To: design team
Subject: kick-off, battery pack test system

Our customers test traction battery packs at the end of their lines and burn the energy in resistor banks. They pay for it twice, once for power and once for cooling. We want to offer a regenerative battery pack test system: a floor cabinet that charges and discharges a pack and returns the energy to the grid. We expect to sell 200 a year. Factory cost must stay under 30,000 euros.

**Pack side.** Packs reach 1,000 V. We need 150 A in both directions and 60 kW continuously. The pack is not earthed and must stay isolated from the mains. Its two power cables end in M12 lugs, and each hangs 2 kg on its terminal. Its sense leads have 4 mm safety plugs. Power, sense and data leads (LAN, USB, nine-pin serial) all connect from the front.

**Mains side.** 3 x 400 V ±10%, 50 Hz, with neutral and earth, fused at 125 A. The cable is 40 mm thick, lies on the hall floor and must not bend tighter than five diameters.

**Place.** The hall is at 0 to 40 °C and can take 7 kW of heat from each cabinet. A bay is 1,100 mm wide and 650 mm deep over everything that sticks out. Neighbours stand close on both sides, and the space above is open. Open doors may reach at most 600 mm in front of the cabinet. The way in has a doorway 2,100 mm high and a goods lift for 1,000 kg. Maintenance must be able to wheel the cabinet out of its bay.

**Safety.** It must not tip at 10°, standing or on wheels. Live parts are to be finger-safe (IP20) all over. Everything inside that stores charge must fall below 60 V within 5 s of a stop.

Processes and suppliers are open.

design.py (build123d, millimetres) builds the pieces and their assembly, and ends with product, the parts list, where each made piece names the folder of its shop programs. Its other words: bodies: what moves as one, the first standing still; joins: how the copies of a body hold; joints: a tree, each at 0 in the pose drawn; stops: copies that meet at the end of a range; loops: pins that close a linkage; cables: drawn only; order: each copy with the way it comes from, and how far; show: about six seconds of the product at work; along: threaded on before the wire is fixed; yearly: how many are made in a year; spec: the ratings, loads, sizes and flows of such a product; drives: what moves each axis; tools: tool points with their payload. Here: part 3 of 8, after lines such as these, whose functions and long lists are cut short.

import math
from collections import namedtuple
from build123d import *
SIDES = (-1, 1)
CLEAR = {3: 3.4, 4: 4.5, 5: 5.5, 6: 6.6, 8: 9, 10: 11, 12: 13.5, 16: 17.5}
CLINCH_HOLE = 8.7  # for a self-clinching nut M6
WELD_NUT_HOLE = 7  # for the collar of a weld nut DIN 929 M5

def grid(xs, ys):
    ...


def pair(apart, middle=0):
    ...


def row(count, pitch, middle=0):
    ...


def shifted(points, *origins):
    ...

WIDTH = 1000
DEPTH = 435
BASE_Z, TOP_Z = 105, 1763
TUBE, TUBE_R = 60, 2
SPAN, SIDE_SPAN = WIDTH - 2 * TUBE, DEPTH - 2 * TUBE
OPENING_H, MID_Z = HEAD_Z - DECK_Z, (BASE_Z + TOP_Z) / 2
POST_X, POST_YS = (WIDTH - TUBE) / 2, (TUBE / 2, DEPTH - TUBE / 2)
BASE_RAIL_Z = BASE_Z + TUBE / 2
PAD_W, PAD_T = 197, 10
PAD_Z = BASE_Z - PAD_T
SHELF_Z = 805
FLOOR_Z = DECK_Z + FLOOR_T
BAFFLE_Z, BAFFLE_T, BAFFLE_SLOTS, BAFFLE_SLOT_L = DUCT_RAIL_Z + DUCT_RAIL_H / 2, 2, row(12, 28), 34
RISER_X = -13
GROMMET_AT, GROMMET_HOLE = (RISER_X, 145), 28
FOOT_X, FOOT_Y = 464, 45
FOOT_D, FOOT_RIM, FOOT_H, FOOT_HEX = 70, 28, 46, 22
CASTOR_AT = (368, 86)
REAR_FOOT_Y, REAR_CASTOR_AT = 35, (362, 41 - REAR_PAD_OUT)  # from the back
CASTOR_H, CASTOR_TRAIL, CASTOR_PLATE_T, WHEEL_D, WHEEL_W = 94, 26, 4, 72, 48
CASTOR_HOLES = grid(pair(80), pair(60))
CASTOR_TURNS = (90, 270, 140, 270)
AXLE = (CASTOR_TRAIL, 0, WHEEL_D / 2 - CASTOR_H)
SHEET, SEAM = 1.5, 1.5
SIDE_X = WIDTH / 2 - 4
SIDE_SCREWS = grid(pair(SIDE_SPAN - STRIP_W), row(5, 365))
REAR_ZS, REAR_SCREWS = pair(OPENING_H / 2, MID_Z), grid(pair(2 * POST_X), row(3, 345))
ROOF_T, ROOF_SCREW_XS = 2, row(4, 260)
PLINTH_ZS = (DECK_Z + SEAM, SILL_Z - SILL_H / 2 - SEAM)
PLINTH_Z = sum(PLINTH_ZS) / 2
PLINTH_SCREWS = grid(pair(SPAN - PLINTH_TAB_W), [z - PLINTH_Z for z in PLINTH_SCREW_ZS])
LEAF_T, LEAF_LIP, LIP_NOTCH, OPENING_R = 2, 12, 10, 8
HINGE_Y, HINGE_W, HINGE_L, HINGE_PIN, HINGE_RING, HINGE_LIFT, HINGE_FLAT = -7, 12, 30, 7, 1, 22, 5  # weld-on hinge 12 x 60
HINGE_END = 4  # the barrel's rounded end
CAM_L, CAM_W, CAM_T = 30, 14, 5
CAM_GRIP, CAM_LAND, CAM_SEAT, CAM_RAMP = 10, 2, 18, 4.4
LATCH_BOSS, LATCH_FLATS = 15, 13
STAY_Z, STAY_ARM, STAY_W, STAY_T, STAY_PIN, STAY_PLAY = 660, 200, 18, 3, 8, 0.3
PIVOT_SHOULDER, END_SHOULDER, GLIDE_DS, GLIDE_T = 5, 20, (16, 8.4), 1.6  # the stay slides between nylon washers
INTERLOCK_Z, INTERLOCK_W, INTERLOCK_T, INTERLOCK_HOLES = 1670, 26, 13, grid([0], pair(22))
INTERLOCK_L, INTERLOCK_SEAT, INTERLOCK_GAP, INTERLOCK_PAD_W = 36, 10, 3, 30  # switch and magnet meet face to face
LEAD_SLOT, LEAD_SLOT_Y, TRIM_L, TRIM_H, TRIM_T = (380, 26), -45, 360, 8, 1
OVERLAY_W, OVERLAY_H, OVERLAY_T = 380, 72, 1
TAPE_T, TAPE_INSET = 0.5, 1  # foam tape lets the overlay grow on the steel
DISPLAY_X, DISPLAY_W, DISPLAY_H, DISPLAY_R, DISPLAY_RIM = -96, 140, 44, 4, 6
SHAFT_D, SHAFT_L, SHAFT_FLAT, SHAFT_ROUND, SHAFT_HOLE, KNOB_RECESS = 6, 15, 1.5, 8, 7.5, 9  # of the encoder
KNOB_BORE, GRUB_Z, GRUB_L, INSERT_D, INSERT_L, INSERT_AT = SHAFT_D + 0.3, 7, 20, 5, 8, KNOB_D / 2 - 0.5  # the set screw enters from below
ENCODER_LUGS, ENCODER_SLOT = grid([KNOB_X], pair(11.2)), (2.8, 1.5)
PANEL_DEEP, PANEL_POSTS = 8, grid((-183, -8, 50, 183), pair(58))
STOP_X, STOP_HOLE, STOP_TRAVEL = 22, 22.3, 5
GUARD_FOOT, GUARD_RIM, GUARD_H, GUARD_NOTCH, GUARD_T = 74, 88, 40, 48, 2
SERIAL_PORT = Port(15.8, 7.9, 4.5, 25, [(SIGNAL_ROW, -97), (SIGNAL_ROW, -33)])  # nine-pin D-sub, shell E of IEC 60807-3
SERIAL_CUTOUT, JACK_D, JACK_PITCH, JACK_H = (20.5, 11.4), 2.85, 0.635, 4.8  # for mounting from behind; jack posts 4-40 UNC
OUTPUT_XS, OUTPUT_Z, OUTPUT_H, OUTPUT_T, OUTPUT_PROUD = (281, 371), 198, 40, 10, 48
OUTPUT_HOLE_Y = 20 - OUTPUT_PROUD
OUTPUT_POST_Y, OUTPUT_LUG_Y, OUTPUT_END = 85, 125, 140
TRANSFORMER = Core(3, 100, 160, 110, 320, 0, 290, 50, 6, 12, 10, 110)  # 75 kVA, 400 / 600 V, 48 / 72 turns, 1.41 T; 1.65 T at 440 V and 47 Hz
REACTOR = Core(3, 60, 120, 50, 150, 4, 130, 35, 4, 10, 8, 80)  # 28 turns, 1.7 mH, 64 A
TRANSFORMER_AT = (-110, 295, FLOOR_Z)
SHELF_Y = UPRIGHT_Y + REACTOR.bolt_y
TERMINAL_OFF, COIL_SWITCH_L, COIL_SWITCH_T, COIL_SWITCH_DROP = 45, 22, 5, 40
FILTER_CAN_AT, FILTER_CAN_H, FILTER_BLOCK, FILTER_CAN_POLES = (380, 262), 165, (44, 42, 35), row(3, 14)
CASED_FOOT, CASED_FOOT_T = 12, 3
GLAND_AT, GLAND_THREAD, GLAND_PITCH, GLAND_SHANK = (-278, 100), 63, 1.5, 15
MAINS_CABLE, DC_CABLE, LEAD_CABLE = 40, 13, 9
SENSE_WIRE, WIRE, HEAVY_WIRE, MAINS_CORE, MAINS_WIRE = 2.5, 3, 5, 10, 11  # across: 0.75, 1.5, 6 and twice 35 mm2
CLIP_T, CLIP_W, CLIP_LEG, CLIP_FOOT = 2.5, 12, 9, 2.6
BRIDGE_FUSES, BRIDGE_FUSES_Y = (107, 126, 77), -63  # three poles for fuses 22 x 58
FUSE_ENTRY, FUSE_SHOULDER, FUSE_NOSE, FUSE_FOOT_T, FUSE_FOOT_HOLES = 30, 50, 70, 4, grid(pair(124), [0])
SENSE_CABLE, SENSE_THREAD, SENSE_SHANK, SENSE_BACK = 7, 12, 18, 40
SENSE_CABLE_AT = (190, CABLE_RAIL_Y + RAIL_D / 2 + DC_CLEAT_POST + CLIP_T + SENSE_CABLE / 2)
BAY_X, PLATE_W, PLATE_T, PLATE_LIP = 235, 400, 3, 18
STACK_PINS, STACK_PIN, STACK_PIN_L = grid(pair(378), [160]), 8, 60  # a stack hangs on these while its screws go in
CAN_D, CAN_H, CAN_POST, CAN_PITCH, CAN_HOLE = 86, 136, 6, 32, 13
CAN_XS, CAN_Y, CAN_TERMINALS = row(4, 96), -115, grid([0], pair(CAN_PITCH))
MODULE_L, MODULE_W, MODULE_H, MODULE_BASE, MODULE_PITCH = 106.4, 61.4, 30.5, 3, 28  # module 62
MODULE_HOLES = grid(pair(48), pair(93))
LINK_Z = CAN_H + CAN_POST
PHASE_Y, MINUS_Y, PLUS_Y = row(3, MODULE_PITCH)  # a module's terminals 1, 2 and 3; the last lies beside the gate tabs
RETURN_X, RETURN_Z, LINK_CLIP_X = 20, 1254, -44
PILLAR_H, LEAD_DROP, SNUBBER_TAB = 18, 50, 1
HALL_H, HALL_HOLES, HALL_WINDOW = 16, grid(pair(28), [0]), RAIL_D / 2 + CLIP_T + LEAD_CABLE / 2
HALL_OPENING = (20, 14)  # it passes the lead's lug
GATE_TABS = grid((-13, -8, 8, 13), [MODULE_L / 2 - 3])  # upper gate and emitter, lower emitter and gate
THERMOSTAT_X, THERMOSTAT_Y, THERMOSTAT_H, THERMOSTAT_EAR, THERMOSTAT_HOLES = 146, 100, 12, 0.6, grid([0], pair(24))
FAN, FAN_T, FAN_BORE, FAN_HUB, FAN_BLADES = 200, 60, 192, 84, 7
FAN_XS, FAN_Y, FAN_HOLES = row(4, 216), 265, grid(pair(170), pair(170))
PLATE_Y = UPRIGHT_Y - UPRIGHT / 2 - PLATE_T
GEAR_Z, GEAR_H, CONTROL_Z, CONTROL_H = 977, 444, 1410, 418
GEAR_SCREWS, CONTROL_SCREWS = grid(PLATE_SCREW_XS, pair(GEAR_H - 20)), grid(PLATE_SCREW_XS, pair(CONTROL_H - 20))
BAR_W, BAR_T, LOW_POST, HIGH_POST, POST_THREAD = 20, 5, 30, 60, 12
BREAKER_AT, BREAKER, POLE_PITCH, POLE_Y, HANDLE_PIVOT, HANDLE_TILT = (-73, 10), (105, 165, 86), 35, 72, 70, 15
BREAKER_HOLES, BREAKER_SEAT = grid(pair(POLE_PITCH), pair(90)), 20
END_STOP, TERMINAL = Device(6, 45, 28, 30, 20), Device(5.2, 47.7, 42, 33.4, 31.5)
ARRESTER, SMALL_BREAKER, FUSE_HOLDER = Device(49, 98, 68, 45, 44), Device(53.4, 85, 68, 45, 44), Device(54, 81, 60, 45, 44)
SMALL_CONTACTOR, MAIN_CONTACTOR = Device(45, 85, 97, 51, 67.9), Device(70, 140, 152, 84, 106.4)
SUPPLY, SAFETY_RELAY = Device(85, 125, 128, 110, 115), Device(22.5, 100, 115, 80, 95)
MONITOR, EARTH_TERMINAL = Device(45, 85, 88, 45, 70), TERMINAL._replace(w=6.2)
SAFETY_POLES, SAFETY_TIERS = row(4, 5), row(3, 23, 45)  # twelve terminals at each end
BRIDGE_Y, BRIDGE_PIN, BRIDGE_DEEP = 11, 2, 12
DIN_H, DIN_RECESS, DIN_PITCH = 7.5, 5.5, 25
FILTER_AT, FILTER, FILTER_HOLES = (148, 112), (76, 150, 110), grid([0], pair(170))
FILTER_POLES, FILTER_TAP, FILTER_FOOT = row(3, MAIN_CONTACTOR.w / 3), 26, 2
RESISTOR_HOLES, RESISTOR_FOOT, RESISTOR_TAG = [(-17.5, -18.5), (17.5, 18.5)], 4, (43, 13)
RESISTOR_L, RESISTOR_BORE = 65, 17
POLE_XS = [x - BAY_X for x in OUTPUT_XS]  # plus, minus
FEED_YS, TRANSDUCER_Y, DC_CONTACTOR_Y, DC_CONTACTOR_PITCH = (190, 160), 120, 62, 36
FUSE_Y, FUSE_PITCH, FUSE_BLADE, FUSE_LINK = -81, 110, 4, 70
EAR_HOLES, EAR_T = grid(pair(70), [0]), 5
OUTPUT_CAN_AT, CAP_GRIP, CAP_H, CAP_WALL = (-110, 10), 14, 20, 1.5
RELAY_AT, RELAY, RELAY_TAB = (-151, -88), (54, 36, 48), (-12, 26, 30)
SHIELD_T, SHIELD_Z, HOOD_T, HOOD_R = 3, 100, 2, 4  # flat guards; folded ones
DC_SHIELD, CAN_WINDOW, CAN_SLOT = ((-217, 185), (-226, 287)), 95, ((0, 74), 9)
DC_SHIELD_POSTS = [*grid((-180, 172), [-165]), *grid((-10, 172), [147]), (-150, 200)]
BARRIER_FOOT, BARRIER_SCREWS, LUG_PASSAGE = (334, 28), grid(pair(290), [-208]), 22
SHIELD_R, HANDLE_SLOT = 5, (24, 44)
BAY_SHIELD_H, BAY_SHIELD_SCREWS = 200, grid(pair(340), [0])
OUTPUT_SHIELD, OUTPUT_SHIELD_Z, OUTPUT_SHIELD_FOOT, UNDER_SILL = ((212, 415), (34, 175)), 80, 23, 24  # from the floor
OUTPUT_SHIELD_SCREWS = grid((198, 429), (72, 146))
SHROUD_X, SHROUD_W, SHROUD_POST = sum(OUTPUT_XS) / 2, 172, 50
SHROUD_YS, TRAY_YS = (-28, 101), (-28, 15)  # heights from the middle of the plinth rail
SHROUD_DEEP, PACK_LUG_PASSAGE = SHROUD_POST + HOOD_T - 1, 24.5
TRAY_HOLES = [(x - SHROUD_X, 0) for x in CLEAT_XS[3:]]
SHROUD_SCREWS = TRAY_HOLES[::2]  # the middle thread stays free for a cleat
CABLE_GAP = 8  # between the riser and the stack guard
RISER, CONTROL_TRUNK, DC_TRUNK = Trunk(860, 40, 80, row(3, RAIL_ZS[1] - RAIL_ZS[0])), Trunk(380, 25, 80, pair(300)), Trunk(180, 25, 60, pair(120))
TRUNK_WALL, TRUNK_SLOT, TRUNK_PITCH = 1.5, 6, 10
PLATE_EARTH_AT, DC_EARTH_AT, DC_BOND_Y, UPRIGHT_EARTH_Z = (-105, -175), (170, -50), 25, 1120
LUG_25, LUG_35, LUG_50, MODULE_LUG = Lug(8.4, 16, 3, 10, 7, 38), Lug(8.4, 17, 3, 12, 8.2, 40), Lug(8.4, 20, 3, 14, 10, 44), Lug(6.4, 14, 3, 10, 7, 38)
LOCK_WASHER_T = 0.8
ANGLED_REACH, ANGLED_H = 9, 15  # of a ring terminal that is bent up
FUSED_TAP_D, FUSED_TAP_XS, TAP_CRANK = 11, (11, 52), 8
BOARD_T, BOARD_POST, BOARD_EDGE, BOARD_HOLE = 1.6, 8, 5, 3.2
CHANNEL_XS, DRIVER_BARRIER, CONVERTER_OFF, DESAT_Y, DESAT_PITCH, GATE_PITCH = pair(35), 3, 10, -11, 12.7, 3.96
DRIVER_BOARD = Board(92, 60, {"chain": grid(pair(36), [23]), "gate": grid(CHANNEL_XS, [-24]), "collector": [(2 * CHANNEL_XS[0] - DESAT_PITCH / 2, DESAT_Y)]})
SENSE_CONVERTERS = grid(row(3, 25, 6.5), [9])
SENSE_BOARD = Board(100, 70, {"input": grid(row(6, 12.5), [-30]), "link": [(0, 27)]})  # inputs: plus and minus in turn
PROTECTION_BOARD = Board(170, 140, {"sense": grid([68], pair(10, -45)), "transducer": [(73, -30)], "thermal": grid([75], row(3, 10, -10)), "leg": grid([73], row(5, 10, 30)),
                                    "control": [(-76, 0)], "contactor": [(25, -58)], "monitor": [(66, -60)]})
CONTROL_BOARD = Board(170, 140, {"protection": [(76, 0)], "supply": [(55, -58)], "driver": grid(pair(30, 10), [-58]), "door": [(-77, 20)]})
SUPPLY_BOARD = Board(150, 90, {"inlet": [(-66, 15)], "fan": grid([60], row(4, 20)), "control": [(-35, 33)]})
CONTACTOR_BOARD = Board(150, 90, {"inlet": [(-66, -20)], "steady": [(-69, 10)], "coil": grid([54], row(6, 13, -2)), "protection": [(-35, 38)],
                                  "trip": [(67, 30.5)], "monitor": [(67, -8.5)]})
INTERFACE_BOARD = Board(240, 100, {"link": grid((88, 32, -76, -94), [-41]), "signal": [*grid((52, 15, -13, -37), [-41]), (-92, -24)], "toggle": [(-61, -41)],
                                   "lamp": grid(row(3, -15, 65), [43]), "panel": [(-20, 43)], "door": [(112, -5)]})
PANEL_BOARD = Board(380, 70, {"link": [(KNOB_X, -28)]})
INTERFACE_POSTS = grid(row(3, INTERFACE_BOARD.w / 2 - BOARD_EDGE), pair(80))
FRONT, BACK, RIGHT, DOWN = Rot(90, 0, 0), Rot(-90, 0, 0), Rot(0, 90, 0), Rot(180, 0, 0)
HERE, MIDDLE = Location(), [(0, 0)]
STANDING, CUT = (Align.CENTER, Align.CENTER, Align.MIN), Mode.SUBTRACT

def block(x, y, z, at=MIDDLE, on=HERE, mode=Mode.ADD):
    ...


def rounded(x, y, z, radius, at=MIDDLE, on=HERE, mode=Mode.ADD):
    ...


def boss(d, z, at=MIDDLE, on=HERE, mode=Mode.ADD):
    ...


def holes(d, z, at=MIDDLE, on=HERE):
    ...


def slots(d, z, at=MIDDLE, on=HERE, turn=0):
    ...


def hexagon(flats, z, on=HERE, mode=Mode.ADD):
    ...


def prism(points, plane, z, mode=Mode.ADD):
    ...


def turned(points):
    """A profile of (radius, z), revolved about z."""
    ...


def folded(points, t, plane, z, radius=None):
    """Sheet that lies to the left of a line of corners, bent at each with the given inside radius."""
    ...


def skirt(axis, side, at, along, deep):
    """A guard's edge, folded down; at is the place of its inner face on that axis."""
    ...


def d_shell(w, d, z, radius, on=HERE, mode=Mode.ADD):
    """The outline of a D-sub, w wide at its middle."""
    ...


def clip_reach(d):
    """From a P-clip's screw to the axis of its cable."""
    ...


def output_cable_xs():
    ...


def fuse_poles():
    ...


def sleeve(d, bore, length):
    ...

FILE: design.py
def make_dc_guard():
    """With the riser on its left and the barrier below, it boxes in the DC plate."""
    through, ((left, right), (foot, top)), deep = (0, HOOD_T), DC_SHIELD, SHIELD_Z - 6
    with BuildPart() as guard:
        block((left + HOOD_R, right - HOOD_R), (foot, top - HOOD_R), through)
        skirt("x", -1, left, (foot, top - SHIELD_R), SHIELD_Z - RISER.h + 2)
        skirt("x", 1, right, (foot, top - SHIELD_R), deep)
        skirt("y", 1, top, (left + SHIELD_R, right - SHIELD_R), deep)
        rounded(HEAVY_WIRE + 3, 2 * (PLATE_LIP + 10), (right, right + HOOD_T), 3, [(DC_BOND_Y, -SHIELD_Z)], Plane.YZ.location, CUT)
        holes(CAN_WINDOW, through, [OUTPUT_CAN_AT])
        rounded(*CAN_SLOT, through, 4, shifted(CAN_TERMINALS, OUTPUT_CAN_AT), mode=CUT)
        holes(CLEAR[5], through, DC_SHIELD_POSTS)
    return guard.part


def make_dc_barrier():
    """It closes the DC guard under the lugs that the pack keeps live. A hole passes a lug, and beside its cable no finger."""
    (left, right), (y, _) = DC_SHIELD
    (wide, foot), high, wall = BARRIER_FOOT, SHIELD_Z - 1, (-y - HOOD_T, -y)
    with BuildPart() as barrier:
        folded([(y, high), (y, 0), (y + foot, 0)], HOOD_T, Plane.YZ, wide, HOOD_R)
        block((left + 1.5, right - 1.5), (y, y + HOOD_T), (HOOD_R + HOOD_T + 1, high))
        holes(LUG_PASSAGE, wall, grid(POLE_XS, [HIGH_POST + BAR_T + FUSE_BLADE + LUG_50.barrel / 2]), FRONT)
        holes(SENSE_CABLE + 2, wall, [(SENSE_CABLE_AT[0] - BAY_X, PLATE_Y - SENSE_CABLE_AT[1])], FRONT)
        holes(CLEAR[6], (0, HOOD_T), BARRIER_SCREWS)  # room for the sheet to grow round M5 screws
    return barrier.part


def make_stack_guard():
    """The gap at the riser passes the signal cables but no finger; the notch passes the return cable."""
    through, edge = (-SHIELD_T, 0), RISER_X + RISER.w / 2 + CABLE_GAP - BAY_X
    with BuildPart() as guard:
        block((edge, PLATE_W / 2), CONTROL_H, through)
        block((edge, RETURN_X - BAY_X + DC_CABLE / 2 + 3), pair(DC_CABLE + 6, RETURN_Z - CONTROL_Z), through, mode=CUT)
        fillet(guard.edges().filter_by(Axis.Z), SHIELD_R)
        holes(7, through, CONTROL_SCREWS)
    return guard.part


def make_transformer_guard():
    """It stands before the terminals, and ends above the air intakes."""
    with BuildPart() as guard:
        rounded(PLATE_W, BAY_SHIELD_H, (0, SHIELD_T), SHIELD_R)
        holes(CLEAR[6], (0, SHIELD_T), BAY_SHIELD_SCREWS)  # room for the sheet to grow round M5 screws
    return guard.part


def make_output_guard():
    """A hood over the output bars, which the pack keeps live. Its sides reach under the sill; unscrewed, it slides up the cables."""
    ((left, right), (front, back)), low = OUTPUT_SHIELD, -OUTPUT_SHIELD_Z
    with BuildPart() as guard:
        folded([(left - OUTPUT_SHIELD_FOOT, low), (left, low), (left, 0), (right, 0), (right, low), (right + OUTPUT_SHIELD_FOOT, low)],
               HOOD_T, Plane.XZ, (-front, HOOD_R - back), HOOD_R)
        block(HOOD_T, (front - UNDER_SILL, front), (low + HOOD_R + HOOD_T + 1, low + PLINTH_ZS[1] - FLOOR_Z - 2), grid((left - HOOD_T / 2, right + HOOD_T / 2), [0]))
        skirt("y", 1, back, (left + SHIELD_R, right - SHIELD_R), OUTPUT_SHIELD_Z - 3)
        holes(LUG_PASSAGE, (0, HOOD_T), grid(output_cable_xs(), [OUTPUT_LUG_Y]))
        holes(CLEAR[5], (low, low + HOOD_T), OUTPUT_SHIELD_SCREWS)
    return guard.part


def make_output_tray():
    """It closes the output shroud from below. A hole passes the pack's lug, and beside its cable no finger."""
    low, high = TRAY_YS
    with BuildPart() as tray:
        folded([(-SHROUD_DEEP, low), (0, low), (0, high)], HOOD_T, Plane.YZ, SHROUD_W - 2, HOOD_R)
        fillet(tray.edges().filter_by(Axis.Z).group_by(Axis.Y)[0], HOOD_R)  # clear of the bends in the shroud's corners
        holes(PACK_LUG_PASSAGE, (low, low + HOOD_T), grid(pair(OUTPUT_XS[1] - OUTPUT_XS[0] - OUTPUT_T - LUG_50.barrel), [OUTPUT_HOLE_Y]))
        holes(CLEAR[8], (0, HOOD_T), TRAY_HOLES, FRONT)
    return tray.part


def make_output_shroud():
    """It stands before the output bars and the pack's lugs, under the doors."""
    (low, top), a = SHROUD_YS, SHROUD_W / 2
    with BuildPart() as shroud:
        block(SHROUD_W - 2 * HOOD_R, (low, top - HOOD_R), (0, HOOD_T))
        for side in SIDES:
            skirt("x", side, side * a, (low, top - SHIELD_R), SHROUD_DEEP)
        skirt("y", 1, top, (SHIELD_R - a, a - SHIELD_R), SHROUD_DEEP)
        holes(CLEAR[8], (0, HOOD_T), SHROUD_SCREWS)
    return shroud.part


# ======== Boards, bare


def board_holes(board):
    return grid(pair(board.w - 2 * BOARD_EDGE), pair(board.h - 2 * BOARD_EDGE))


def bare_board(board, screws=None, slits=(), slit=(9, 2.4)):
    with BuildPart() as laminate:
        rounded(board.w, board.h, (0, BOARD_T), 2)
        holes(BOARD_HOLE, (0, BOARD_T), screws or board_holes(board))
        if slits:
            rounded(*slit, (0, BOARD_T), 0.7, slits, mode=CUT)
    return laminate.part


def make_control_board():
    return bare_board(CONTROL_BOARD)


def make_protection_board():
    return bare_board(PROTECTION_BOARD)


def make_sense_board():
    return bare_board(SENSE_BOARD, slits=SENSE_CONVERTERS)


def make_supply_board():
    return bare_board(SUPPLY_BOARD)


def make_contactor_board():
    return bare_board(CONTACTOR_BOARD)


def make_interface_board():
    return bare_board(INTERFACE_BOARD, INTERFACE_POSTS)


def make_driver_board():
    """A slot under each converter lengthens the creepage between its pins."""
    return bare_board(DRIVER_BOARD, slits=[(x + CONVERTER_OFF, DRIVER_BARRIER) for x in CHANNEL_XS])


def make_panel_board():
    """Two plated slots take the encoder's lugs."""
    return bare_board(PANEL_BOARD, PANEL_POSTS, ENCODER_LUGS, ENCODER_SLOT)


# ======== Standard parts

FLATS = {3: 5.5, 4: 7, 5: 8, 6: 10, 8: 13, 10: 16, 12: 18, 16: 24}
NUT_H = {4: 3.2, 6: 5.2, 8: 6.8, 10: 8.4, 12: 10.8}
BOLT_H = {6: 4, 8: 5.3, 10: 6.4, 12: 7.5}


def make_button_screw(d, length):
    head, high, key = {3: (5.7, 1.65, 2), 4: (7.6, 2.2, 2.5), 5: (9.5, 2.75, 3), 6: (10.5, 3.3, 4), 8: (14, 4.4, 5)}[d]
    with BuildPart() as screw:
        with BuildSketch(Plane.XZ):
            with BuildLine():
                Polyline((0.2 * head, high), (0, high), (0, -length), (d / 2, -length), (d / 2, 0), (head / 2, 0), (head / 2, 0.15 * high))
                RadiusArc((head / 2, 0.15 * high), (0.2 * head, high), -0.6 * head)
            make_face()
        revolve(axis=Axis.Z)
        hexagon(key, (0.45 * high, high), mode=CUT)
    return screw.part


def make_earth_screw():
    """M5 x 8; the captive toothed washer bites through the paint."""
    with BuildPart() as screw:
        with Locations((0, 0, LOCK_WASHER_T)):
            add(make_button_screw(5, 8))
        boss(10, (0, LOCK_WASHER_T))
    return screw.part


def make_cap_screw(d, length):
    head, key = {4: (7, 3), 5: (8.5, 4), 6: (10, 5)}[d]
    with BuildPart() as screw:
        boss(d, (-length, 0))
        boss(head, (0, d))
        hexagon(key, (0.45 * d, d), mode=CUT)
    return screw.part


def make_hex_bolt(d, length):
    with BuildPart() as bolt:
        boss(d, (-length, 0))
        hexagon(FLATS[d], (0, BOLT_H[d]))
    return bolt.part


def make_terminal_bolt(d, length):
    """A hexagon screw with a captive conical washer, pressed flat."""
    with BuildPart() as bolt:
        boss(d, (-length, 0))
        boss(2 * d + 1, (0, 1.5))
        hexagon(FLATS[d], (1.5, 1.5 + BOLT_H[d]))
    return bolt.part


def make_nut(d, high=None, flats=None):
    through = (0, high or NUT_H[d])
    with BuildPart() as nut:
        hexagon(flats or FLATS[d], through)
        holes(d, through)
    return nut.part


def make_weld_nut():
    with BuildPart() as nut:
        hexagon(10, (0, 4))
        boss(WELD_NUT_HOLE - 0.1, (-0.7, 0))
        holes(5, (-0.7, 4))
    return nut.part


def make_flange_nut():
    """DIN 6923 M12; its teeth bite into a spot that is masked from the paint."""
    with BuildPart() as nut:
        turned([(6, 0), (13, 0), (13, 1.8), (FLATS[12] / 2 - 1, 4), (6, 4)])
        hexagon(FLATS[12], (0, 12))
        holes(12, (0, 12))
    return nut.part


def make_clinch_nut():
    with BuildPart() as nut:
        boss(11, (0, 4))
        boss(CLINCH_HOLE, (-0.9, 0))
        holes(6, (-0.9, 4))
    return nut.part


def make_washer_nut():
    """M4; the captive toothed washer locks it, and bites through the paint."""
    top = LOCK_WASHER_T + NUT_H[4]
    with BuildPart() as nut:
        boss(8.4, (0, LOCK_WASHER_T))
        hexagon(FLATS[4], (0, top))
        holes(4, (0, top))
    return nut.part


def make_set_screw():
    with BuildPart() as screw:
        boss(4, (-GRUB_L, 0))
        hexagon(2, (-2.5, 0), mode=CUT)
    return screw.part


def make_insert():
    with BuildPart() as insert:
        boss(INSERT_D, (-INSERT_L, 0))
        holes(4, (-INSERT_L, 0))
    return insert.part


def make_stud(d, length):
    with BuildPart() as stud:
        boss(d, (0, length))
    return stud.part


def make_rod(c):
    with BuildPart() as rod:
        boss(c.rod, (-rod_length(c), 0))
    return rod.part


def make_standoff(d, length, stud=6):
    with BuildPart() as standoff:
        hexagon(FLATS[d], (0, length))
        boss(d, (-stud, 0))
        holes(d, (length - 2 * d, length))
    return standoff.part


def make_shoulder_screw(shoulder):
    with BuildPart() as screw:
        boss(6, (-9.5, 0))
        boss(STAY_PIN, (0, shoulder))
        boss(13, (shoulder, shoulder + 5.5))
        hexagon(4, (shoulder + 2.3, shoulder + 5.5), mode=CUT)
    return screw.part


def make_nylon_washer():
    return sleeve(*GLIDE_DS, GLIDE_T)


def make_thumb_screw(d, length, head):
    with BuildPart() as screw:
        boss(d, (-length, 0))
        boss(head, (0, 7))
        chamfer(screw.edges().group_by(Axis.Z)[-1], 1)
    return screw.part


def make_jack_post():
    with BuildPart() as post:
        hexagon(4.75, (0, JACK_H), spin(30))
        boss(JACK_D, (-6, 0))
        holes(JACK_D, (0.8, JACK_H))
    return post.part


def make_guide_pin():
    with BuildPart() as pin:
        boss(STACK_PIN, (0, STACK_PIN_L))
        chamfer(pin.edges().group_by(Axis.Z)[-1], 1.6)
    return pin.part


def hinge_half(side):
    """Half a barrel with its rounded end, drawn out to a flat for the weld."""
    boss(HINGE_W, (side * HINGE_RING / 2, side * HINGE_L))
    fillet(edges().filter_by(GeomType.CIRCLE).sort_by(Axis.Z)[::side][-1], HINGE_END)
    prism([(-HINGE_W / 2 + 1, 3), (HINGE_W / 2 - 1, 3), (HINGE_FLAT / 2, -HINGE_Y), (-HINGE_FLAT / 2, -HINGE_Y)], Plane.XY, (side * HINGE_RING / 2, side * (HINGE_L - HINGE_END)))


def make_lower_hinge_half():
    with BuildPart() as half:
        hinge_half(-1)
        boss(HINGE_W - 1, HINGE_RING)  # the brass ring
        boss(HINGE_PIN, (0, HINGE_LIFT))
        chamfer(half.edges().group_by(Axis.Z)[-1], 1.5)
    return half.part


def make_upper_hinge_half():
    with BuildPart() as half:
        hinge_half(1)
        holes(HINGE_PIN + 0.2, (0, HINGE_LIFT + 1))
    return half.part


def make_eye_bolt():
    """DIN 580 M16."""
    with BuildPart() as eye:
        turned([(0, -27), (8, -27), (8, 0), (17.5, 0), (17.5, 6), (4, 13), (0, 13)])
        with Locations(Pos(0, 0, 30.6) * RIGHT):
            Torus(24.5, 7)
        with BuildSketch():
            Circle(32)
            Circle(8, mode=CUT)
        extrude(amount=-2, mode=CUT)  # the collar's seat is faced
    return eye.part


def make_foot_base():
    r = FOOT_D / 2
    with BuildPart() as base:
        turned([(0, 0), (r - 3, 0), (r, 3), (r, FOOT_RIM), (r - 14, FOOT_H), (0, FOOT_H)])
        fillet(base.edges().filter_by(GeomType.CIRCLE).filter_by_position(Axis.Z, FOOT_RIM - 1, FOOT_H + 1), 6)
        holes(16, (FOOT_H - 20, FOOT_H))
    return base.part


def make_foot_stud():
    with BuildPart() as stud:
        boss(16, (-20, FOOT_HEX + 70))
        hexagon(FLATS[16], (0, FOOT_HEX))
    return stud.part


def make_castor_plate():
    with BuildPart() as plate:
        rounded(100, 82, (-CASTOR_PLATE_T, 0), 8)
        boss(74, (-11, 0))
        holes(CLEAR[8], (-CASTOR_PLATE_T, 0), CASTOR_HOLES)
        holes(20.1, (-11, 0))
        holes(30, (-4, 0))
    return plate.part


def make_castor_fork():
    x, _, z = AXLE
    inside, axle = WHEEL_W / 2 + 1, Pos(AXLE) * FRONT
    with BuildPart() as fork:
        boss(80, (-19, -11.05))
        boss(20, (-12, -1))
        boss(28, (-3.95, -1))  # king pin's head
        for side in SIDES:
            leg = (side * inside, side * (inside + 6))
            prism([(-24, -18), (-20, -40), (x - 10, z - 10), (x + 14, z), (24, -18)], Plane.XZ, leg)
            boss(29, leg, on=axle)
            hexagon(17, (side * (inside + 6), side * (inside + 13)), axle)
        boss(12, 2 * inside, on=axle)
    return fork.part


def make_castor_wheel():
    with BuildPart() as wheel:
        boss(WHEEL_D, WHEEL_W)
        fillet(wheel.edges().filter_by(GeomType.CIRCLE), 6)
        boss(24, WHEEL_W + 1.8)
        holes(12.1, WHEEL_W + 2)
    return wheel.part


def make_latch_housing():
    with BuildPart() as housing:
        boss(LATCH_BOSS, (0, CAM_GRIP - 0.05))
        block(LATCH_FLATS, LATCH_BOSS + 1, (0, CAM_GRIP), mode=Mode.INTERSECT)
        boss(12, (-14, 0))
        holes(6.1, (-14, CAM_GRIP))
    return housing.part


def make_latch_cam():
    """Its ramps draw both doors onto their seals."""
    flank = [(CAM_LAND / 2, CAM_GRIP), (CAM_W / 2, CAM_GRIP + CAM_RAMP), (CAM_W / 2, CAM_GRIP + CAM_T)]
    with BuildPart() as cam:
        prism(flank + [(-y, z) for y, z in flank[::-1]], Plane.YZ, CAM_L)
        boss(CAM_L - 0.2, (0, CAM_GRIP + CAM_T), mode=Mode.INTERSECT)
        with Locations((0, 0, CAM_GRIP)):
            Cone(CAM_SEAT / 2, (CAM_SEAT + (CAM_L - CAM_SEAT) * CAM_T / CAM_RAMP) / 2, CAM_T, align=STANDING, mode=Mode.INTERSECT)
        boss(6, (-15, CAM_GRIP))
        boss(9, (-16, -14.05))
        boss(10, (CAM_GRIP, CAM_GRIP + 9))
        hexagon(5, (CAM_GRIP + 3, CAM_GRIP + 9), mode=CUT)
    return cam.part


def make_interlock_case():
    with BuildPart() as case:
        rounded(INTERLOCK_W, INTERLOCK_L, (0, INTERLOCK_T), 2)
        holes(CLEAR[4], (0, INTERLOCK_T), INTERLOCK_HOLES)
        holes(8.2, (INTERLOCK_SEAT, INTERLOCK_T), INTERLOCK_HOLES)
    return case.part


def make_gland():
    with BuildPart() as gland:
        boss(64, (0, 50))
        fillet(gland.edges().group_by(Axis.Z)[-1], 8)
        boss(GLAND_THREAD, (-GLAND_SHANK, 0))
        hexagon(68, (0, 12))
        hexagon(68, (22, 38))
        holes(MAINS_CABLE + 6, (-GLAND_SHANK, 30))
        holes(MAINS_CABLE, (0, 50))  # the seal, closed on the cable
    return gland.part


def make_grommet():
    """Its membrane is slit for the fans' cables."""
    r = GROMMET_HOLE / 2
    with BuildPart() as grommet:
        turned([(r - 3, -2), (r + 3, -2), (r + 3, 0), (r, 0), (r, BAFFLE_T), (r + 3, BAFFLE_T), (r + 3, BAFFLE_T + 2), (r - 3, BAFFLE_T + 2)])
        boss(GROMMET_HOLE, (0, BAFFLE_T))
        rounded(19, 4.4, (0, BAFFLE_T), 2, mode=CUT)
    return grommet.part


def make_sense_socket():
    """For a shrouded 4 mm plug; a sleeve covers its tag."""
    with BuildPart() as socket:
        turned([(0, -SENSE_BACK), (4, -SENSE_BACK), (4, -SENSE_SHANK), (SENSE_THREAD / 2, -SENSE_SHANK), (SENSE_THREAD / 2, 0), (7.2, 0), (7.2, 2), (0, 2)])
        holes(8.4, (-16, 2))
        boss(6.2, (-16, 1))
        holes(4, (-20, 2))
    return socket.part


def make_fan_frame():
    """The outlet lies on z = 0."""
    with BuildPart() as frame:
        for z in ((-8, 0), (-FAN_T, 5 - FAN_T)):
            rounded(FAN, FAN, z, 12)
        boss(FAN - 2, (-FAN_T, 0))
        holes(FAN_BORE, (-FAN_T, 0))
        boss(FAN_HUB, (-7, 0))
        block(FAN_BORE + 2, 6, (-7, 0))
        block(6, FAN_BORE + 2, (-7, 0))
        holes(8.1, (-7, -1))
        holes(5, (-8, 0), FAN_HOLES)
    return frame.part


def make_fan_rotor():
    hub, tip = (1 - FAN_T, -7.1), FAN_BORE / 2 - 2
    with BuildPart() as blade:
        for r, lean, chord in ((FAN_HUB / 2 - 6, 52, 52), (tip, 32, 74)):
            along = (0, math.cos(math.radians(lean)), -math.sin(math.radians(lean)))
            with BuildSketch(Plane((r, 0, sum(hub) / 2), along, (1, 0, 0))):
                Rectangle(chord, 2)
        loft()
        boss(2 * tip, hub, mode=Mode.INTERSECT)
    with BuildPart() as rotor:
        boss(FAN_HUB, hub)
        boss(8, (hub[1], -1.5))
        with PolarLocations(0, FAN_BLADES):
            add(blade.part)
    return rotor.part


# ======== Bought controls: z = 0 on the face that seats


def make_stop_body():
    """22 mm device."""
    with BuildPart() as body:
        boss(29.5, (0, 11))
        fillet(body.edges().group_by(Axis.Z)[-1], 1.2)
        boss(22, (-13, 0))
        holes(18.3, (5, 11))
    return body.part


def make_stop_head():
    with BuildPart() as head:
        boss(40, (20, 39))
        fillet(head.edges().group_by(Axis.Z)[-1], 9.5)
        fillet(head.edges().group_by(Axis.Z)[0], 1.5)
        boss(18, (5 + STOP_TRAVEL, 20))
    return head.part


def make_stop_contacts():
    with BuildPart() as contacts:
        rounded(29.5, 29.5, (-19, -13), 2)
        block(9.7, 38, (-47, -19), grid(pair(10), [0]))
        block(4.5, 12, (-41, -36.5), grid(pair(10), pair(38)), mode=CUT)
    return contacts.part

def make_stop_guard():
    foot, rim = GUARD_FOOT / 2, GUARD_RIM / 2
    with BuildPart() as guard:
        turned([(STOP_HOLE / 2, 0), (foot, 0), (rim, GUARD_H), (rim - 4, GUARD_H), (foot - 3, GUARD_T), (STOP_HOLE / 2, GUARD_T)])
        rounded(GUARD_NOTCH, (10, 2 * GUARD_H), GUARD_RIM, 8, on=Plane.YZ.location, mode=CUT)  # room for the fingers that twist it free
    return guard.part


def make_lamp_bezel():
    with BuildPart() as bezel:
        boss(20, (0, 2))
        chamfer(bezel.edges().group_by(Axis.Z)[-1], 0.7)
        boss(16, (-26, 0))
        holes(17, (1, 2))
    return bezel.part


def make_lamp_lens():
    with BuildPart() as lens:
        boss(17, (1, 5))
        fillet(lens.edges().group_by(Axis.Z)[-1], 2.5)
    return lens.part


def make_display():
    """The glass lies back in its frame."""
    with BuildPart() as glass:
        rounded(DISPLAY_W, DISPLAY_H, (0, PANEL_DEEP + TAPE_T + OVERLAY_T), DISPLAY_R)
        block(DISPLAY_W - 2 * DISPLAY_RIM, DISPLAY_H - 2 * DISPLAY_RIM, (PANEL_DEEP, 2 * PANEL_DEEP), mode=CUT)
    return glass.part


def make_encoder_body():
    with BuildPart() as body:
        block(12, 12, (-6.5, 0))
        boss(7, (0, 7))
        holes(6.06, (-3, 7))
    return body.part


def make_encoder_shaft():
    with BuildPart() as shaft:
        boss(SHAFT_D, (-3, SHAFT_L))
        block(SHAFT_D, (SHAFT_FLAT - SHAFT_D / 2, -SHAFT_D / 2), (SHAFT_ROUND, SHAFT_L), mode=CUT)
    return shaft.part


def make_toggle_body():
    with BuildPart() as body:
        block(7.9, 13.2, (-9.7, 0))
        boss(6, (0, 9))
        holes(4, (4, 9))
        block(2, 0.8, (-13.9, -9.7), grid([0], row(3, 4.7)))
    return body.part


def make_toggle_lever():
    with BuildPart() as lever:
        turned([(0, 0), (1, 0), (1.6, 12), (1, 12.6), (0, 12.6)])
        Sphere(1.97)
    return lever.part


def make_port(port):
    with BuildPart() as socket:
        block(port.w, port.d, (-16, port.proud))
        block(port.pitch + 7, port.d + 2, (-SHEET - 5, -SHEET))
        block(port.w - 2.5, port.d - 2.5, (port.proud - 7, port.proud), mode=CUT)
        holes(3, (-SHEET - 5, -SHEET), grid(pair(port.pitch), [0]))
    return socket.part


def make_serial_socket():
    port, flange = SERIAL_PORT, (-SHEET - 5, -SHEET)
    with BuildPart() as socket:
        d_shell(port.w, port.d, (-16, port.proud), 2.5)
        rounded(30.8, 12.5, flange, 1)
        holes(1.1, (0, port.proud), grid(row(5, 2.77), [-1.42]) + grid(row(4, 2.77), [1.42]))
        holes(JACK_D, flange, grid(pair(port.pitch), [0]))
    return socket.part


# ======== Bought power parts


def make_igbt_module():
    terminals = grid([0], (PHASE_Y, MINUS_Y, PLUS_Y))
    with BuildPart() as module:
        rounded(MODULE_W, MODULE_L, (0, MODULE_BASE), 3)
        block(MODULE_W - 1, 79, (MODULE_BASE, MODULE_H - 7))
        block(34, MODULE_L - 1, (MODULE_BASE, MODULE_H - 7))
        block(24, 15.4, (MODULE_BASE, MODULE_H), terminals)
        block(2.8, 0.8, (MODULE_BASE, MODULE_H), GATE_TABS)
        holes(6.4, (0, MODULE_BASE), MODULE_HOLES)
        holes(6, (MODULE_H - 11, MODULE_H), terminals)
    return module.part


def make_capacitor():
    terminals = grid([0], pair(CAN_PITCH))
    with BuildPart() as can:
        boss(CAN_D, (0, CAN_H))
        boss(12, (-16, 0))
        boss(16, (CAN_H, LINK_Z), terminals)
        holes(6, (CAN_H - 4, LINK_Z), terminals)
    return can.part


def make_filter_capacitor():
    """Three windings in delta, under a finger-safe terminal block."""
    w, deep, high = FILTER_BLOCK
    with BuildPart() as can:
        boss(CAN_D, (0, FILTER_CAN_H))
        boss(12, (-16, 0))
        block(w, deep, (0, FILTER_CAN_H + high))
        block(8, 12, pair(8, FILTER_CAN_H + high / 2), grid(FILTER_CAN_POLES, [deep / 2]), mode=CUT)
        screw_wells(8, FILTER_CAN_H + high, grid(FILTER_CAN_POLES, [deep / 4]))
    return can.part


def cased_holes(size):
    return grid(pair(size.length - CASED_FOOT), [0])


def make_cased_resistor(size):
    with BuildPart() as case:
        block(size.length, size.w, (0, CASED_FOOT_T))
        block(size.length - 2 * CASED_FOOT, size.w, (0, size.h))
        block(size.length, 2, (size.h - 1, size.h), grid([0], row(size.w // 5 - 1, 5)), mode=CUT)
        holes(CLEAR[5], (0, CASED_FOOT_T), cased_holes(size))
    return case.part


def make_snubber():
    terminals = grid([0], pair(MODULE_PITCH))
    with BuildPart() as snubber:
        block((-7, 9), 12, (0, SNUBBER_TAB), terminals)
        block((8, 9), 12, (0, 20), terminals)
        block((9, 36), 44, (9, 32))
        holes(CLEAR[6], (0, 1), terminals)
    return snubber.part


def make_resistor():
    with BuildPart() as case:
        block(RESISTOR_L, 47, (0, RESISTOR_FOOT))
        block(RESISTOR_L, 27, (0, 26))
        block(RESISTOR_L, 2, (23, 26), grid([0], row(5, 5)), mode=CUT)
        holes(RESISTOR_BORE, RESISTOR_L, on=Pos(0, 0, RESISTOR_TAG[1]) * RIGHT)
        holes(CLEAR[4], (0, RESISTOR_FOOT), RESISTOR_HOLES)
    return case.part


def make_resistor_core():
    """Moulded into the case, from which it insulates the winding and its tags."""
    reach, high = RESISTOR_TAG
    with BuildPart() as core:
        for d, length in ((RESISTOR_BORE, RESISTOR_L), (9, RESISTOR_L + 8), (4, 2 * reach)):
            boss(d, length, on=Pos(0, 0, high) * RIGHT)
    return core.part


def make_lug(lug):
    """The barrel points along +x."""
    barrel, neck = Pos(0, 0, lug.barrel / 2) * RIGHT, lug.palm / 2 + 7
    with BuildPart() as terminal:
        boss(lug.palm, (0, lug.t))
        prism([(0, -lug.palm / 2), (neck + 2, -0.4 * lug.barrel), (neck + 2, 0.4 * lug.barrel), (0, lug.palm / 2)], Plane.XY, (0, lug.t))
        boss(lug.barrel - 0.2, (neck, lug.length), on=barrel)
        holes(lug.bore, (neck + 3, lug.length), on=barrel)
        holes(lug.hole, (0, lug.t))
    return terminal.part


def make_angled_lug(lug):
    """The barrel stands up, clear of the other pole's plate."""
    with BuildPart() as terminal:
        boss(lug.palm, (0, lug.t))
        block((0, ANGLED_REACH - lug.bore / 2), lug.barrel - 1, (0, lug.t))
        block((ANGLED_REACH - lug.bore / 2 - lug.t, ANGLED_REACH - lug.bore / 2), lug.barrel - 1, (0, ANGLED_H / 2))
        boss(lug.barrel, (ANGLED_H / 2 - 1, ANGLED_H), [(ANGLED_REACH, 0)])
        holes(lug.bore, (ANGLED_H / 2 + 1, ANGLED_H), [(ANGLED_REACH, 0)])
        holes(lug.hole, (0, lug.t))
    return terminal.part


def make_fused_tap(lug, crank=0):
    """A ring on an insulated fuse holder, which points along +x. A cranked one lies clear of the other pole's plate."""
    with BuildPart() as tap:
        boss(lug.palm, (0, lug.t))
        if crank:
            block((0, crank), lug.barrel, (0, lug.t))
            block((crank, crank + lug.t), lug.barrel, (0, crank))
        block((crank, FUSED_TAP_XS[0] + 1), lug.barrel, (crank, crank + lug.t))
        rounded(FUSED_TAP_D, FUSED_TAP_D, FUSED_TAP_XS, 3, on=Pos(0, 0, crank + FUSED_TAP_D / 2) * RIGHT)
        holes(lug.hole, (0, lug.t))
    return tap.part


def make_terminal_cap():
    """It grips the can, with a slot for a wire on either side of each terminal."""
    with BuildPart() as cap:
        boss(CAN_D + 2 * CAP_WALL, (-CAP_GRIP, CAP_H + CAP_WALL))
        fillet(cap.edges().group_by(Axis.Z)[-1], 2 * CAP_WALL)
        holes(CAN_D - 0.06, (-CAP_GRIP, 0))
        holes(CAN_D - 2 * CAP_WALL, (0, CAP_H))
        block(2 * CAN_D, 7, (-CAP_GRIP, CAN_POST + 7), grid([0], pair(CAN_PITCH)), mode=CUT)
    return cap.part


def make_post(d, high):
    """A pillar with a spanner waist and an M8 thread in each end."""
    with BuildPart() as post:
        boss(0.8 * d, (0, high))
        hexagon(0.86 * d, (0.3 * high, 0.7 * high))
        holes(8, (0, POST_THREAD))
        holes(8, (high - POST_THREAD, high))
    return post.part


def make_breaker_case():
    w, h, d = BREAKER
    poles = grid(row(3, POLE_PITCH), pair(2 * POLE_Y))
    with BuildPart() as case:
        block(w, h, (0, d - 12))
        block(w, 70, (0, d))
        block(26, 30, (LOW_POST, d), poles, mode=CUT)
        holes(8, (LOW_POST - 14, LOW_POST), poles)
        holes(CLEAR[5], (0, d), BREAKER_HOLES)
        holes(10, (BREAKER_SEAT, d), BREAKER_HOLES)
        tilt = math.radians(HANDLE_TILT)
        block(16.2, 2 * (d - HANDLE_PIVOT) * math.tan(tilt) + 10 / math.cos(tilt), (HANDLE_PIVOT - 9, d), mode=CUT)
        holes(6.1, 24.2, on=Pos(0, 0, HANDLE_PIVOT) * RIGHT)
    return case.part


def make_breaker_handle():
    with BuildPart() as handle:
        block(16, 10, (-6, 48))
        boss(6, 24, on=RIGHT)
    return handle.part


def make_din_rail(length):
    """DIN rail 35 x 7.5."""
    with BuildPart() as rail:
        block(length, 27, (0, DIN_H))
        block(length, 35, (DIN_H - 1, DIN_H))
        block(length, 25, (1, DIN_H), mode=CUT)
        rounded(15, 5.3, (0, 1), 2.6, grid(row((length - 5) // DIN_PITCH, DIN_PITCH), [0]), mode=CUT)
    return rail.part


def entry_z(device):
    return 0.55 * device.shoulder + DIN_RECESS


def pole_xs(device, poles=3):
    return row(poles, device.w / poles)


def screw_wells(d, top, at):
    holes(d, (top - 5, top), at)
    boss(0.8 * d, (top - 5, top - 2), at)
    block(0.8 * d, 0.15 * d, (top - 3.2, top), at, mode=CUT)


def rail_case(device, poles=3):
    """DIN foot; the wires enter at +y and -y. Gives the height of the front."""
    shoulder, front = device.shoulder + DIN_RECESS, device.d + DIN_RECESS
    block(device.w, device.h, (0, shoulder))
    block(device.w, device.nose, (0, front))
    block(device.w, 32, (0, DIN_RECESS), mode=CUT)
    block(device.w, 35.2, (DIN_RECESS - 1.2, DIN_RECESS), mode=CUT)
    if poles:
        mouth = min(0.55 * device.w / poles, 12)
        block(mouth, 12, pair(mouth, entry_z(device)), grid(pole_xs(device, poles), pair(device.h)), mode=CUT)
        screw_wells(min(mouth, (device.h - device.nose) / 3), shoulder, grid(pole_xs(device, poles), pair((device.h + device.nose) / 2)))
    return front


def pole_seams(device, poles, front):
    block(0.6, device.nose, (device.shoulder + DIN_RECESS, front), grid(row(poles - 1, device.w / poles), [0]), mode=CUT)


def make_end_clip():
    with BuildPart() as case:
        rail_case(END_STOP, 0)
    return case.part


def make_rail_terminal(fused=False):
    """A shaft in its front takes the bridge; the fuse plugs in beside it."""
    with BuildPart() as case:
        front = rail_case(TERMINAL, 1)
        holes(BRIDGE_PIN, (front - BRIDGE_DEEP - 1, front), [(0, BRIDGE_Y)])
        if fused:
            block(TERMINAL.w, (-20, 6), (front, front + 24))
    return case.part


def make_terminal_bridge():
    with BuildPart() as bridge:
        block(2 * TERMINAL.w - 1, 3, (0, 4))
        boss(BRIDGE_PIN, (-BRIDGE_DEEP, 0), grid(pair(TERMINAL.w), [0]))
    return bridge.part


def make_arrester():
    """Four plug-in varistors, each with a flag behind a window."""
    with BuildPart() as case:
        front = rail_case(ARRESTER, 4)
        pole_seams(ARRESTER, 4, front)
        block(7, 5, (front - 1, front), grid(pole_xs(ARRESTER, 4), [12]), mode=CUT)
        block(ARRESTER.w, 3, (front - 8, front - 3), grid([0], pair(ARRESTER.nose)), mode=CUT)
    return case.part


def make_fuse_holder():
    """Three hinged carriers for fuses 10 x 38."""
    with BuildPart() as case:
        front = rail_case(FUSE_HOLDER)
        pole_seams(FUSE_HOLDER, 3, front)
        for x in pole_xs(FUSE_HOLDER):
            prism([(-19, front), (19, front), (21, front + 6), (17, front + 6), (12, front + 2), (-19, front + 2)], Plane.YZ, pair(13, x))
    return case.part


def make_bridge_fuse_holder():
    """Finger-safe, with three hinged carriers; the leads enter box clamps at +y and -y."""
    w, h, d = BRIDGE_FUSES
    with BuildPart() as case:
        block(w, h, (0, FUSE_SHOULDER))
        block(w / 3 - 1, FUSE_NOSE, (0, d), grid(fuse_poles(), [0]))
        block(w / 3 - 10, 8, (d - 5, d), grid(fuse_poles(), [FUSE_NOSE / 2 + 4]))  # grips
        rounded(2 * FUSE_FOOT_HOLES[1][0] + 16, 24, (0, FUSE_FOOT_T), 4)
        holes(CLEAR[5], (0, FUSE_FOOT_T), FUSE_FOOT_HOLES)
        block(12, 12, pair(12, FUSE_ENTRY), grid(fuse_poles(), pair(h)), mode=CUT)
        screw_wells(10, FUSE_SHOULDER, grid(fuse_poles(), pair(h - 22)))
    return case.part


def make_small_breaker():
    with BuildPart() as case:
        front = rail_case(SMALL_BREAKER)
        pole_seams(SMALL_BREAKER, 3, front)
        for x in pole_xs(SMALL_BREAKER):
            boss(18, pair(10, x), on=Pos(0, -5, front - 4) * RIGHT)
        prism([(-6, front + 3), (0, front + 1), (6, front + 10), (2, front + 12)], Plane.YZ, SMALL_BREAKER.w - 4)
    return case.part


def make_contactor(device):
    """The contact carrier shows in a window; ribs stiffen the arc chambers."""
    with BuildPart() as case:
        front = rail_case(device)
        block(0.5 * device.w, 0.3 * device.nose, (front - 4, front), mode=CUT)
        block(0.25 * device.w, 0.15 * device.nose, (front - 4, front - 1))
        block(1.5, 0.2 * device.nose, (front - 1.5, front), grid(row(8, device.w / 9), pair(0.65 * device.nose)), mode=CUT)
        block(1.5, device.h, (device.shoulder, device.shoulder + DIN_RECESS + 8), grid(pair(device.w / 3), [0]))
    return case.part


def make_power_supply():
    with BuildPart() as case:
        front = rail_case(SUPPLY)
        for z in ((14, 54), (84, 110)):
            block(3, 6, z, grid(row(11, 7), pair(SUPPLY.h)), mode=CUT)  # vents
        screw_wells(6, front, [(26, -36)])  # voltage trimmer
        boss(4, (front, front + 1), [(14, -36)])
    return case.part


def make_safety_relay():
    with BuildPart() as case:
        front = rail_case(SAFETY_RELAY, 0)
        for z in SAFETY_TIERS:
            block(3, 10, pair(3, z), grid(SAFETY_POLES, pair(SAFETY_RELAY.h)), mode=CUT)
        block(SAFETY_RELAY.w - 3, 50, (front - 0.6, front), mode=CUT)
        boss(3, (front - 0.6, front + 0.4), grid([-5], row(4, 9)))
    return case.part


def make_insulation_monitor():
    """Its lamps show through the guard."""
    with BuildPart() as case:
        front = rail_case(MONITOR, 4)
        boss(3, (front, front + 0.5), grid(row(3, 9), [12]))
        boss(7, (front, front + 1), grid(pair(18), [-8]))  # test and reset
    return case.part


def make_earth_terminal():
    """Its foot clamps the rail and makes contact with it."""
    with BuildPart() as case:
        rail_case(EARTH_TERMINAL, 1)
    return case.part


def make_mains_filter():
    w, h, d = FILTER
    with BuildPart() as case:
        block(w, h, (0, d))
        block(30, h + 34, (0, FILTER_FOOT))
        holes(CLEAR[5], (0, FILTER_FOOT), FILTER_HOLES)
        block(12, 12, pair(12, entry_z(MAIN_CONTACTOR) + DIN_H - DIN_RECESS), grid(FILTER_POLES, pair(h)), mode=CUT)
        block(4, 12, pair(4, FILTER_TAP), grid(FILTER_POLES, pair(h)), mode=CUT)  # tap terminals
        block(w, 44, (d - 24, d), grid([0], pair(h)), mode=CUT)
        screw_wells(11, d - 24, grid(FILTER_POLES, pair(h - 22)))
    return case.part


def ears():
    rounded(82, 18, (0, EAR_T), 5)
    holes(CLEAR[5], (0, EAR_T), EAR_HOLES)


def make_dc_contactor():
    terminals = grid([0], pair(DC_CONTACTOR_PITCH))
    with BuildPart() as contactor:
        ears()
        boss(58, (0, HIGH_POST - 4))
        boss(16, (0, HIGH_POST), terminals)
        block(44, 3, (0, HIGH_POST + 14))
        holes(8, (HIGH_POST - POST_THREAD, HIGH_POST), terminals)
    return contactor.part


def make_dc_relay():
    (w, h, d), (x, reach, z) = RELAY, RELAY_TAB
    with BuildPart() as relay:
        ears()
        rounded(w, h, (0, d), 3)
        block(pair(6.3, x), 2 * reach, pair(0.8, z))
        block(10, 6, (0, d + 5))  # coil socket
    return relay.part


def make_transducer():
    with BuildPart() as transducer:
        ears()
        block(56, 22, (0, 90))
        block(BAR_W + 1, 22, pair(BAR_T + 2, HIGH_POST + BAR_T / 2), mode=CUT)
    return transducer.part


def make_fuse():
    with BuildPart() as fuse:
        block(BAR_W, FUSE_PITCH + 22, (0, FUSE_BLADE))
        rounded(44, pair(44, FUSE_BLADE / 2), 66, 4, on=FRONT)
        holes(CLEAR[8], (0, FUSE_BLADE), grid([0], pair(FUSE_PITCH)))
    return fuse.part


def make_hall_sensor():
    """It lies on the rail, with its window behind it and its socket on top."""
    with BuildPart() as sensor:
        rounded(40, (-6, HALL_WINDOW + 16), (0, HALL_H), 3)
        block(11, 6, (0, HALL_H + 6))
        block(*HALL_OPENING, (0, HALL_H), [(0, HALL_WINDOW)], mode=CUT)
        holes(CLEAR[4], (0, HALL_H), HALL_HOLES)
    return sensor.part


def make_thermostat():
    with BuildPart() as switch:
        rounded(8, 32, (0, THERMOSTAT_EAR), 3.5)
        boss(17, (0, 2))
        boss(15, (0, THERMOSTAT_H))
        block(0.8, 6.3, (0, 20), grid(pair(12), [0]))
        holes(CLEAR[3], (0, THERMOSTAT_EAR), THERMOSTAT_HOLES)
    return switch.part


def make_coil_switch():
    with BuildPart() as switch:
        rounded(COIL_SWITCH_L, 10, (0, COIL_SWITCH_T), 2)
    return switch.part


def make_p_clip(d):
    """From its screw; the cable runs along y."""
    loop = Pos(clip_reach(d), 0, d / 2 + CLIP_T) * FRONT
    with BuildPart() as clip:
        boss(CLIP_W, (0, CLIP_FOOT))
        block((0, clip_reach(d)), CLIP_W, (0, CLIP_FOOT))
        boss(d + 2 * CLIP_T, CLIP_W, on=loop)
        holes(d, CLIP_W, on=loop)
        holes(5.3, (0, CLIP_FOOT))
    return clip.part


def make_edge_trim():
    """The sheet stands on y = 0."""
    with BuildPart() as trim:
        block(TRIM_L, (-TRIM_T, TRIM_H), (-LEAF_T - TRIM_T, TRIM_T))
        fillet(trim.edges().filter_by(Axis.X).group_by(Axis.Y)[0], 1.5)
        block(TRIM_L, (0, TRIM_H), (-LEAF_T, 0), mode=CUT)
    return trim.part


def trunk_slots(trunk):
    return row(trunk.length // TRUNK_PITCH - 2, TRUNK_PITCH)


def make_trunking(trunk):
    with BuildPart() as duct:
        block(trunk.length, trunk.w, (0, trunk.h))
        block(trunk.length, trunk.w - 2 * TRUNK_WALL, (TRUNK_WALL, trunk.h), mode=CUT)
        block(TRUNK_SLOT, trunk.w, (8, trunk.h), grid(trunk_slots(trunk), [0]), mode=CUT)
        slots(CLEAR[5], (0, TRUNK_WALL), grid(trunk.screws, [0]))
    return duct.part


def make_trunking_lid(trunk):
    with BuildPart() as lid:
        block(trunk.length, trunk.w + 2, (trunk.h - 2.5, trunk.h + TRUNK_WALL))  # its edges snap over the duct's fingers
        block(trunk.length, trunk.w, (0, trunk.h), mode=CUT)
    return lid.part


# ======== Where things stand


def on(frames, points=MIDDLE, z=0, turn=HERE):
    return [f * Pos(x, y, z) * turn for f in (frames if isinstance(frames, list) else [frames]) for x, y in points]


def spin(degrees):
    return Rot(0, 0, degrees)


CORNERS = [(-1, 0, HERE), (-1, 1, DOWN), (1, 0, Rot(0, 180, 0)), (1, 1, spin(180))]
PADS = [Pos(s * WIDTH / 2, back * DEPTH, PAD_Z + PAD_T / 2) * turn for s, back, turn in CORNERS]
FEET = grid(pair(2 * FOOT_X), (FOOT_Y, DEPTH - REAR_FOOT_Y))
CASTORS = [Pos(s * x, y, PAD_Z) for s in SIDES for x, y in (CASTOR_AT, (REAR_CASTOR_AT[0], DEPTH - REAR_CASTOR_AT[1]))]
FORKS = [at * spin(turn) for at, turn in zip(CASTORS, CASTOR_TURNS)]
FANS = on(HERE, grid(FAN_XS, [FAN_Y]), TOP_Z)
BASE_BEARERS = [Pos(0, y, BASE_RAIL_Z) for y in pair(2 * TRANSFORMER.bolt_y, TRANSFORMER_AT[1])]
SHELF_BEARERS = [Pos(0, y, SHELF_Z - TUBE / 2) for y in pair(2 * REACTOR.bolt_y, SHELF_Y)]
SHELF_SEATS = [at * Pos(s * SPAN / 2, 0, -TUBE / 2) * spin(90 + 90 * s) for at in SHELF_BEARERS for s in SIDES]
SIDE_FACES = [Pos(s * SIDE_X, DEPTH / 2, MID_Z) * spin(90 * s) * FRONT for s in SIDES]
REAR_FACES = [Pos(0, DEPTH + SHEET, z) * BACK for z in REAR_ZS]
LINER = Pos(TRANSFORMER_AT[0], DEPTH, FLOOR_Z + TRANSFORMER.limb + TRANSFORMER.window_h / 2) * FRONT
PLINTH = Pos(0, 0, PLINTH_Z) * FRONT
COVER_SCREWS = [*[on(face, SIDE_SCREWS) for face in SIDE_FACES], *[on(face, REAR_SCREWS) for face in REAR_FACES], on(HERE, grid(ROOF_SCREW_XS, POST_YS), TOP_Z + ROOF_T),
                on(PLINTH, PLINTH_SCREWS[1::2])]
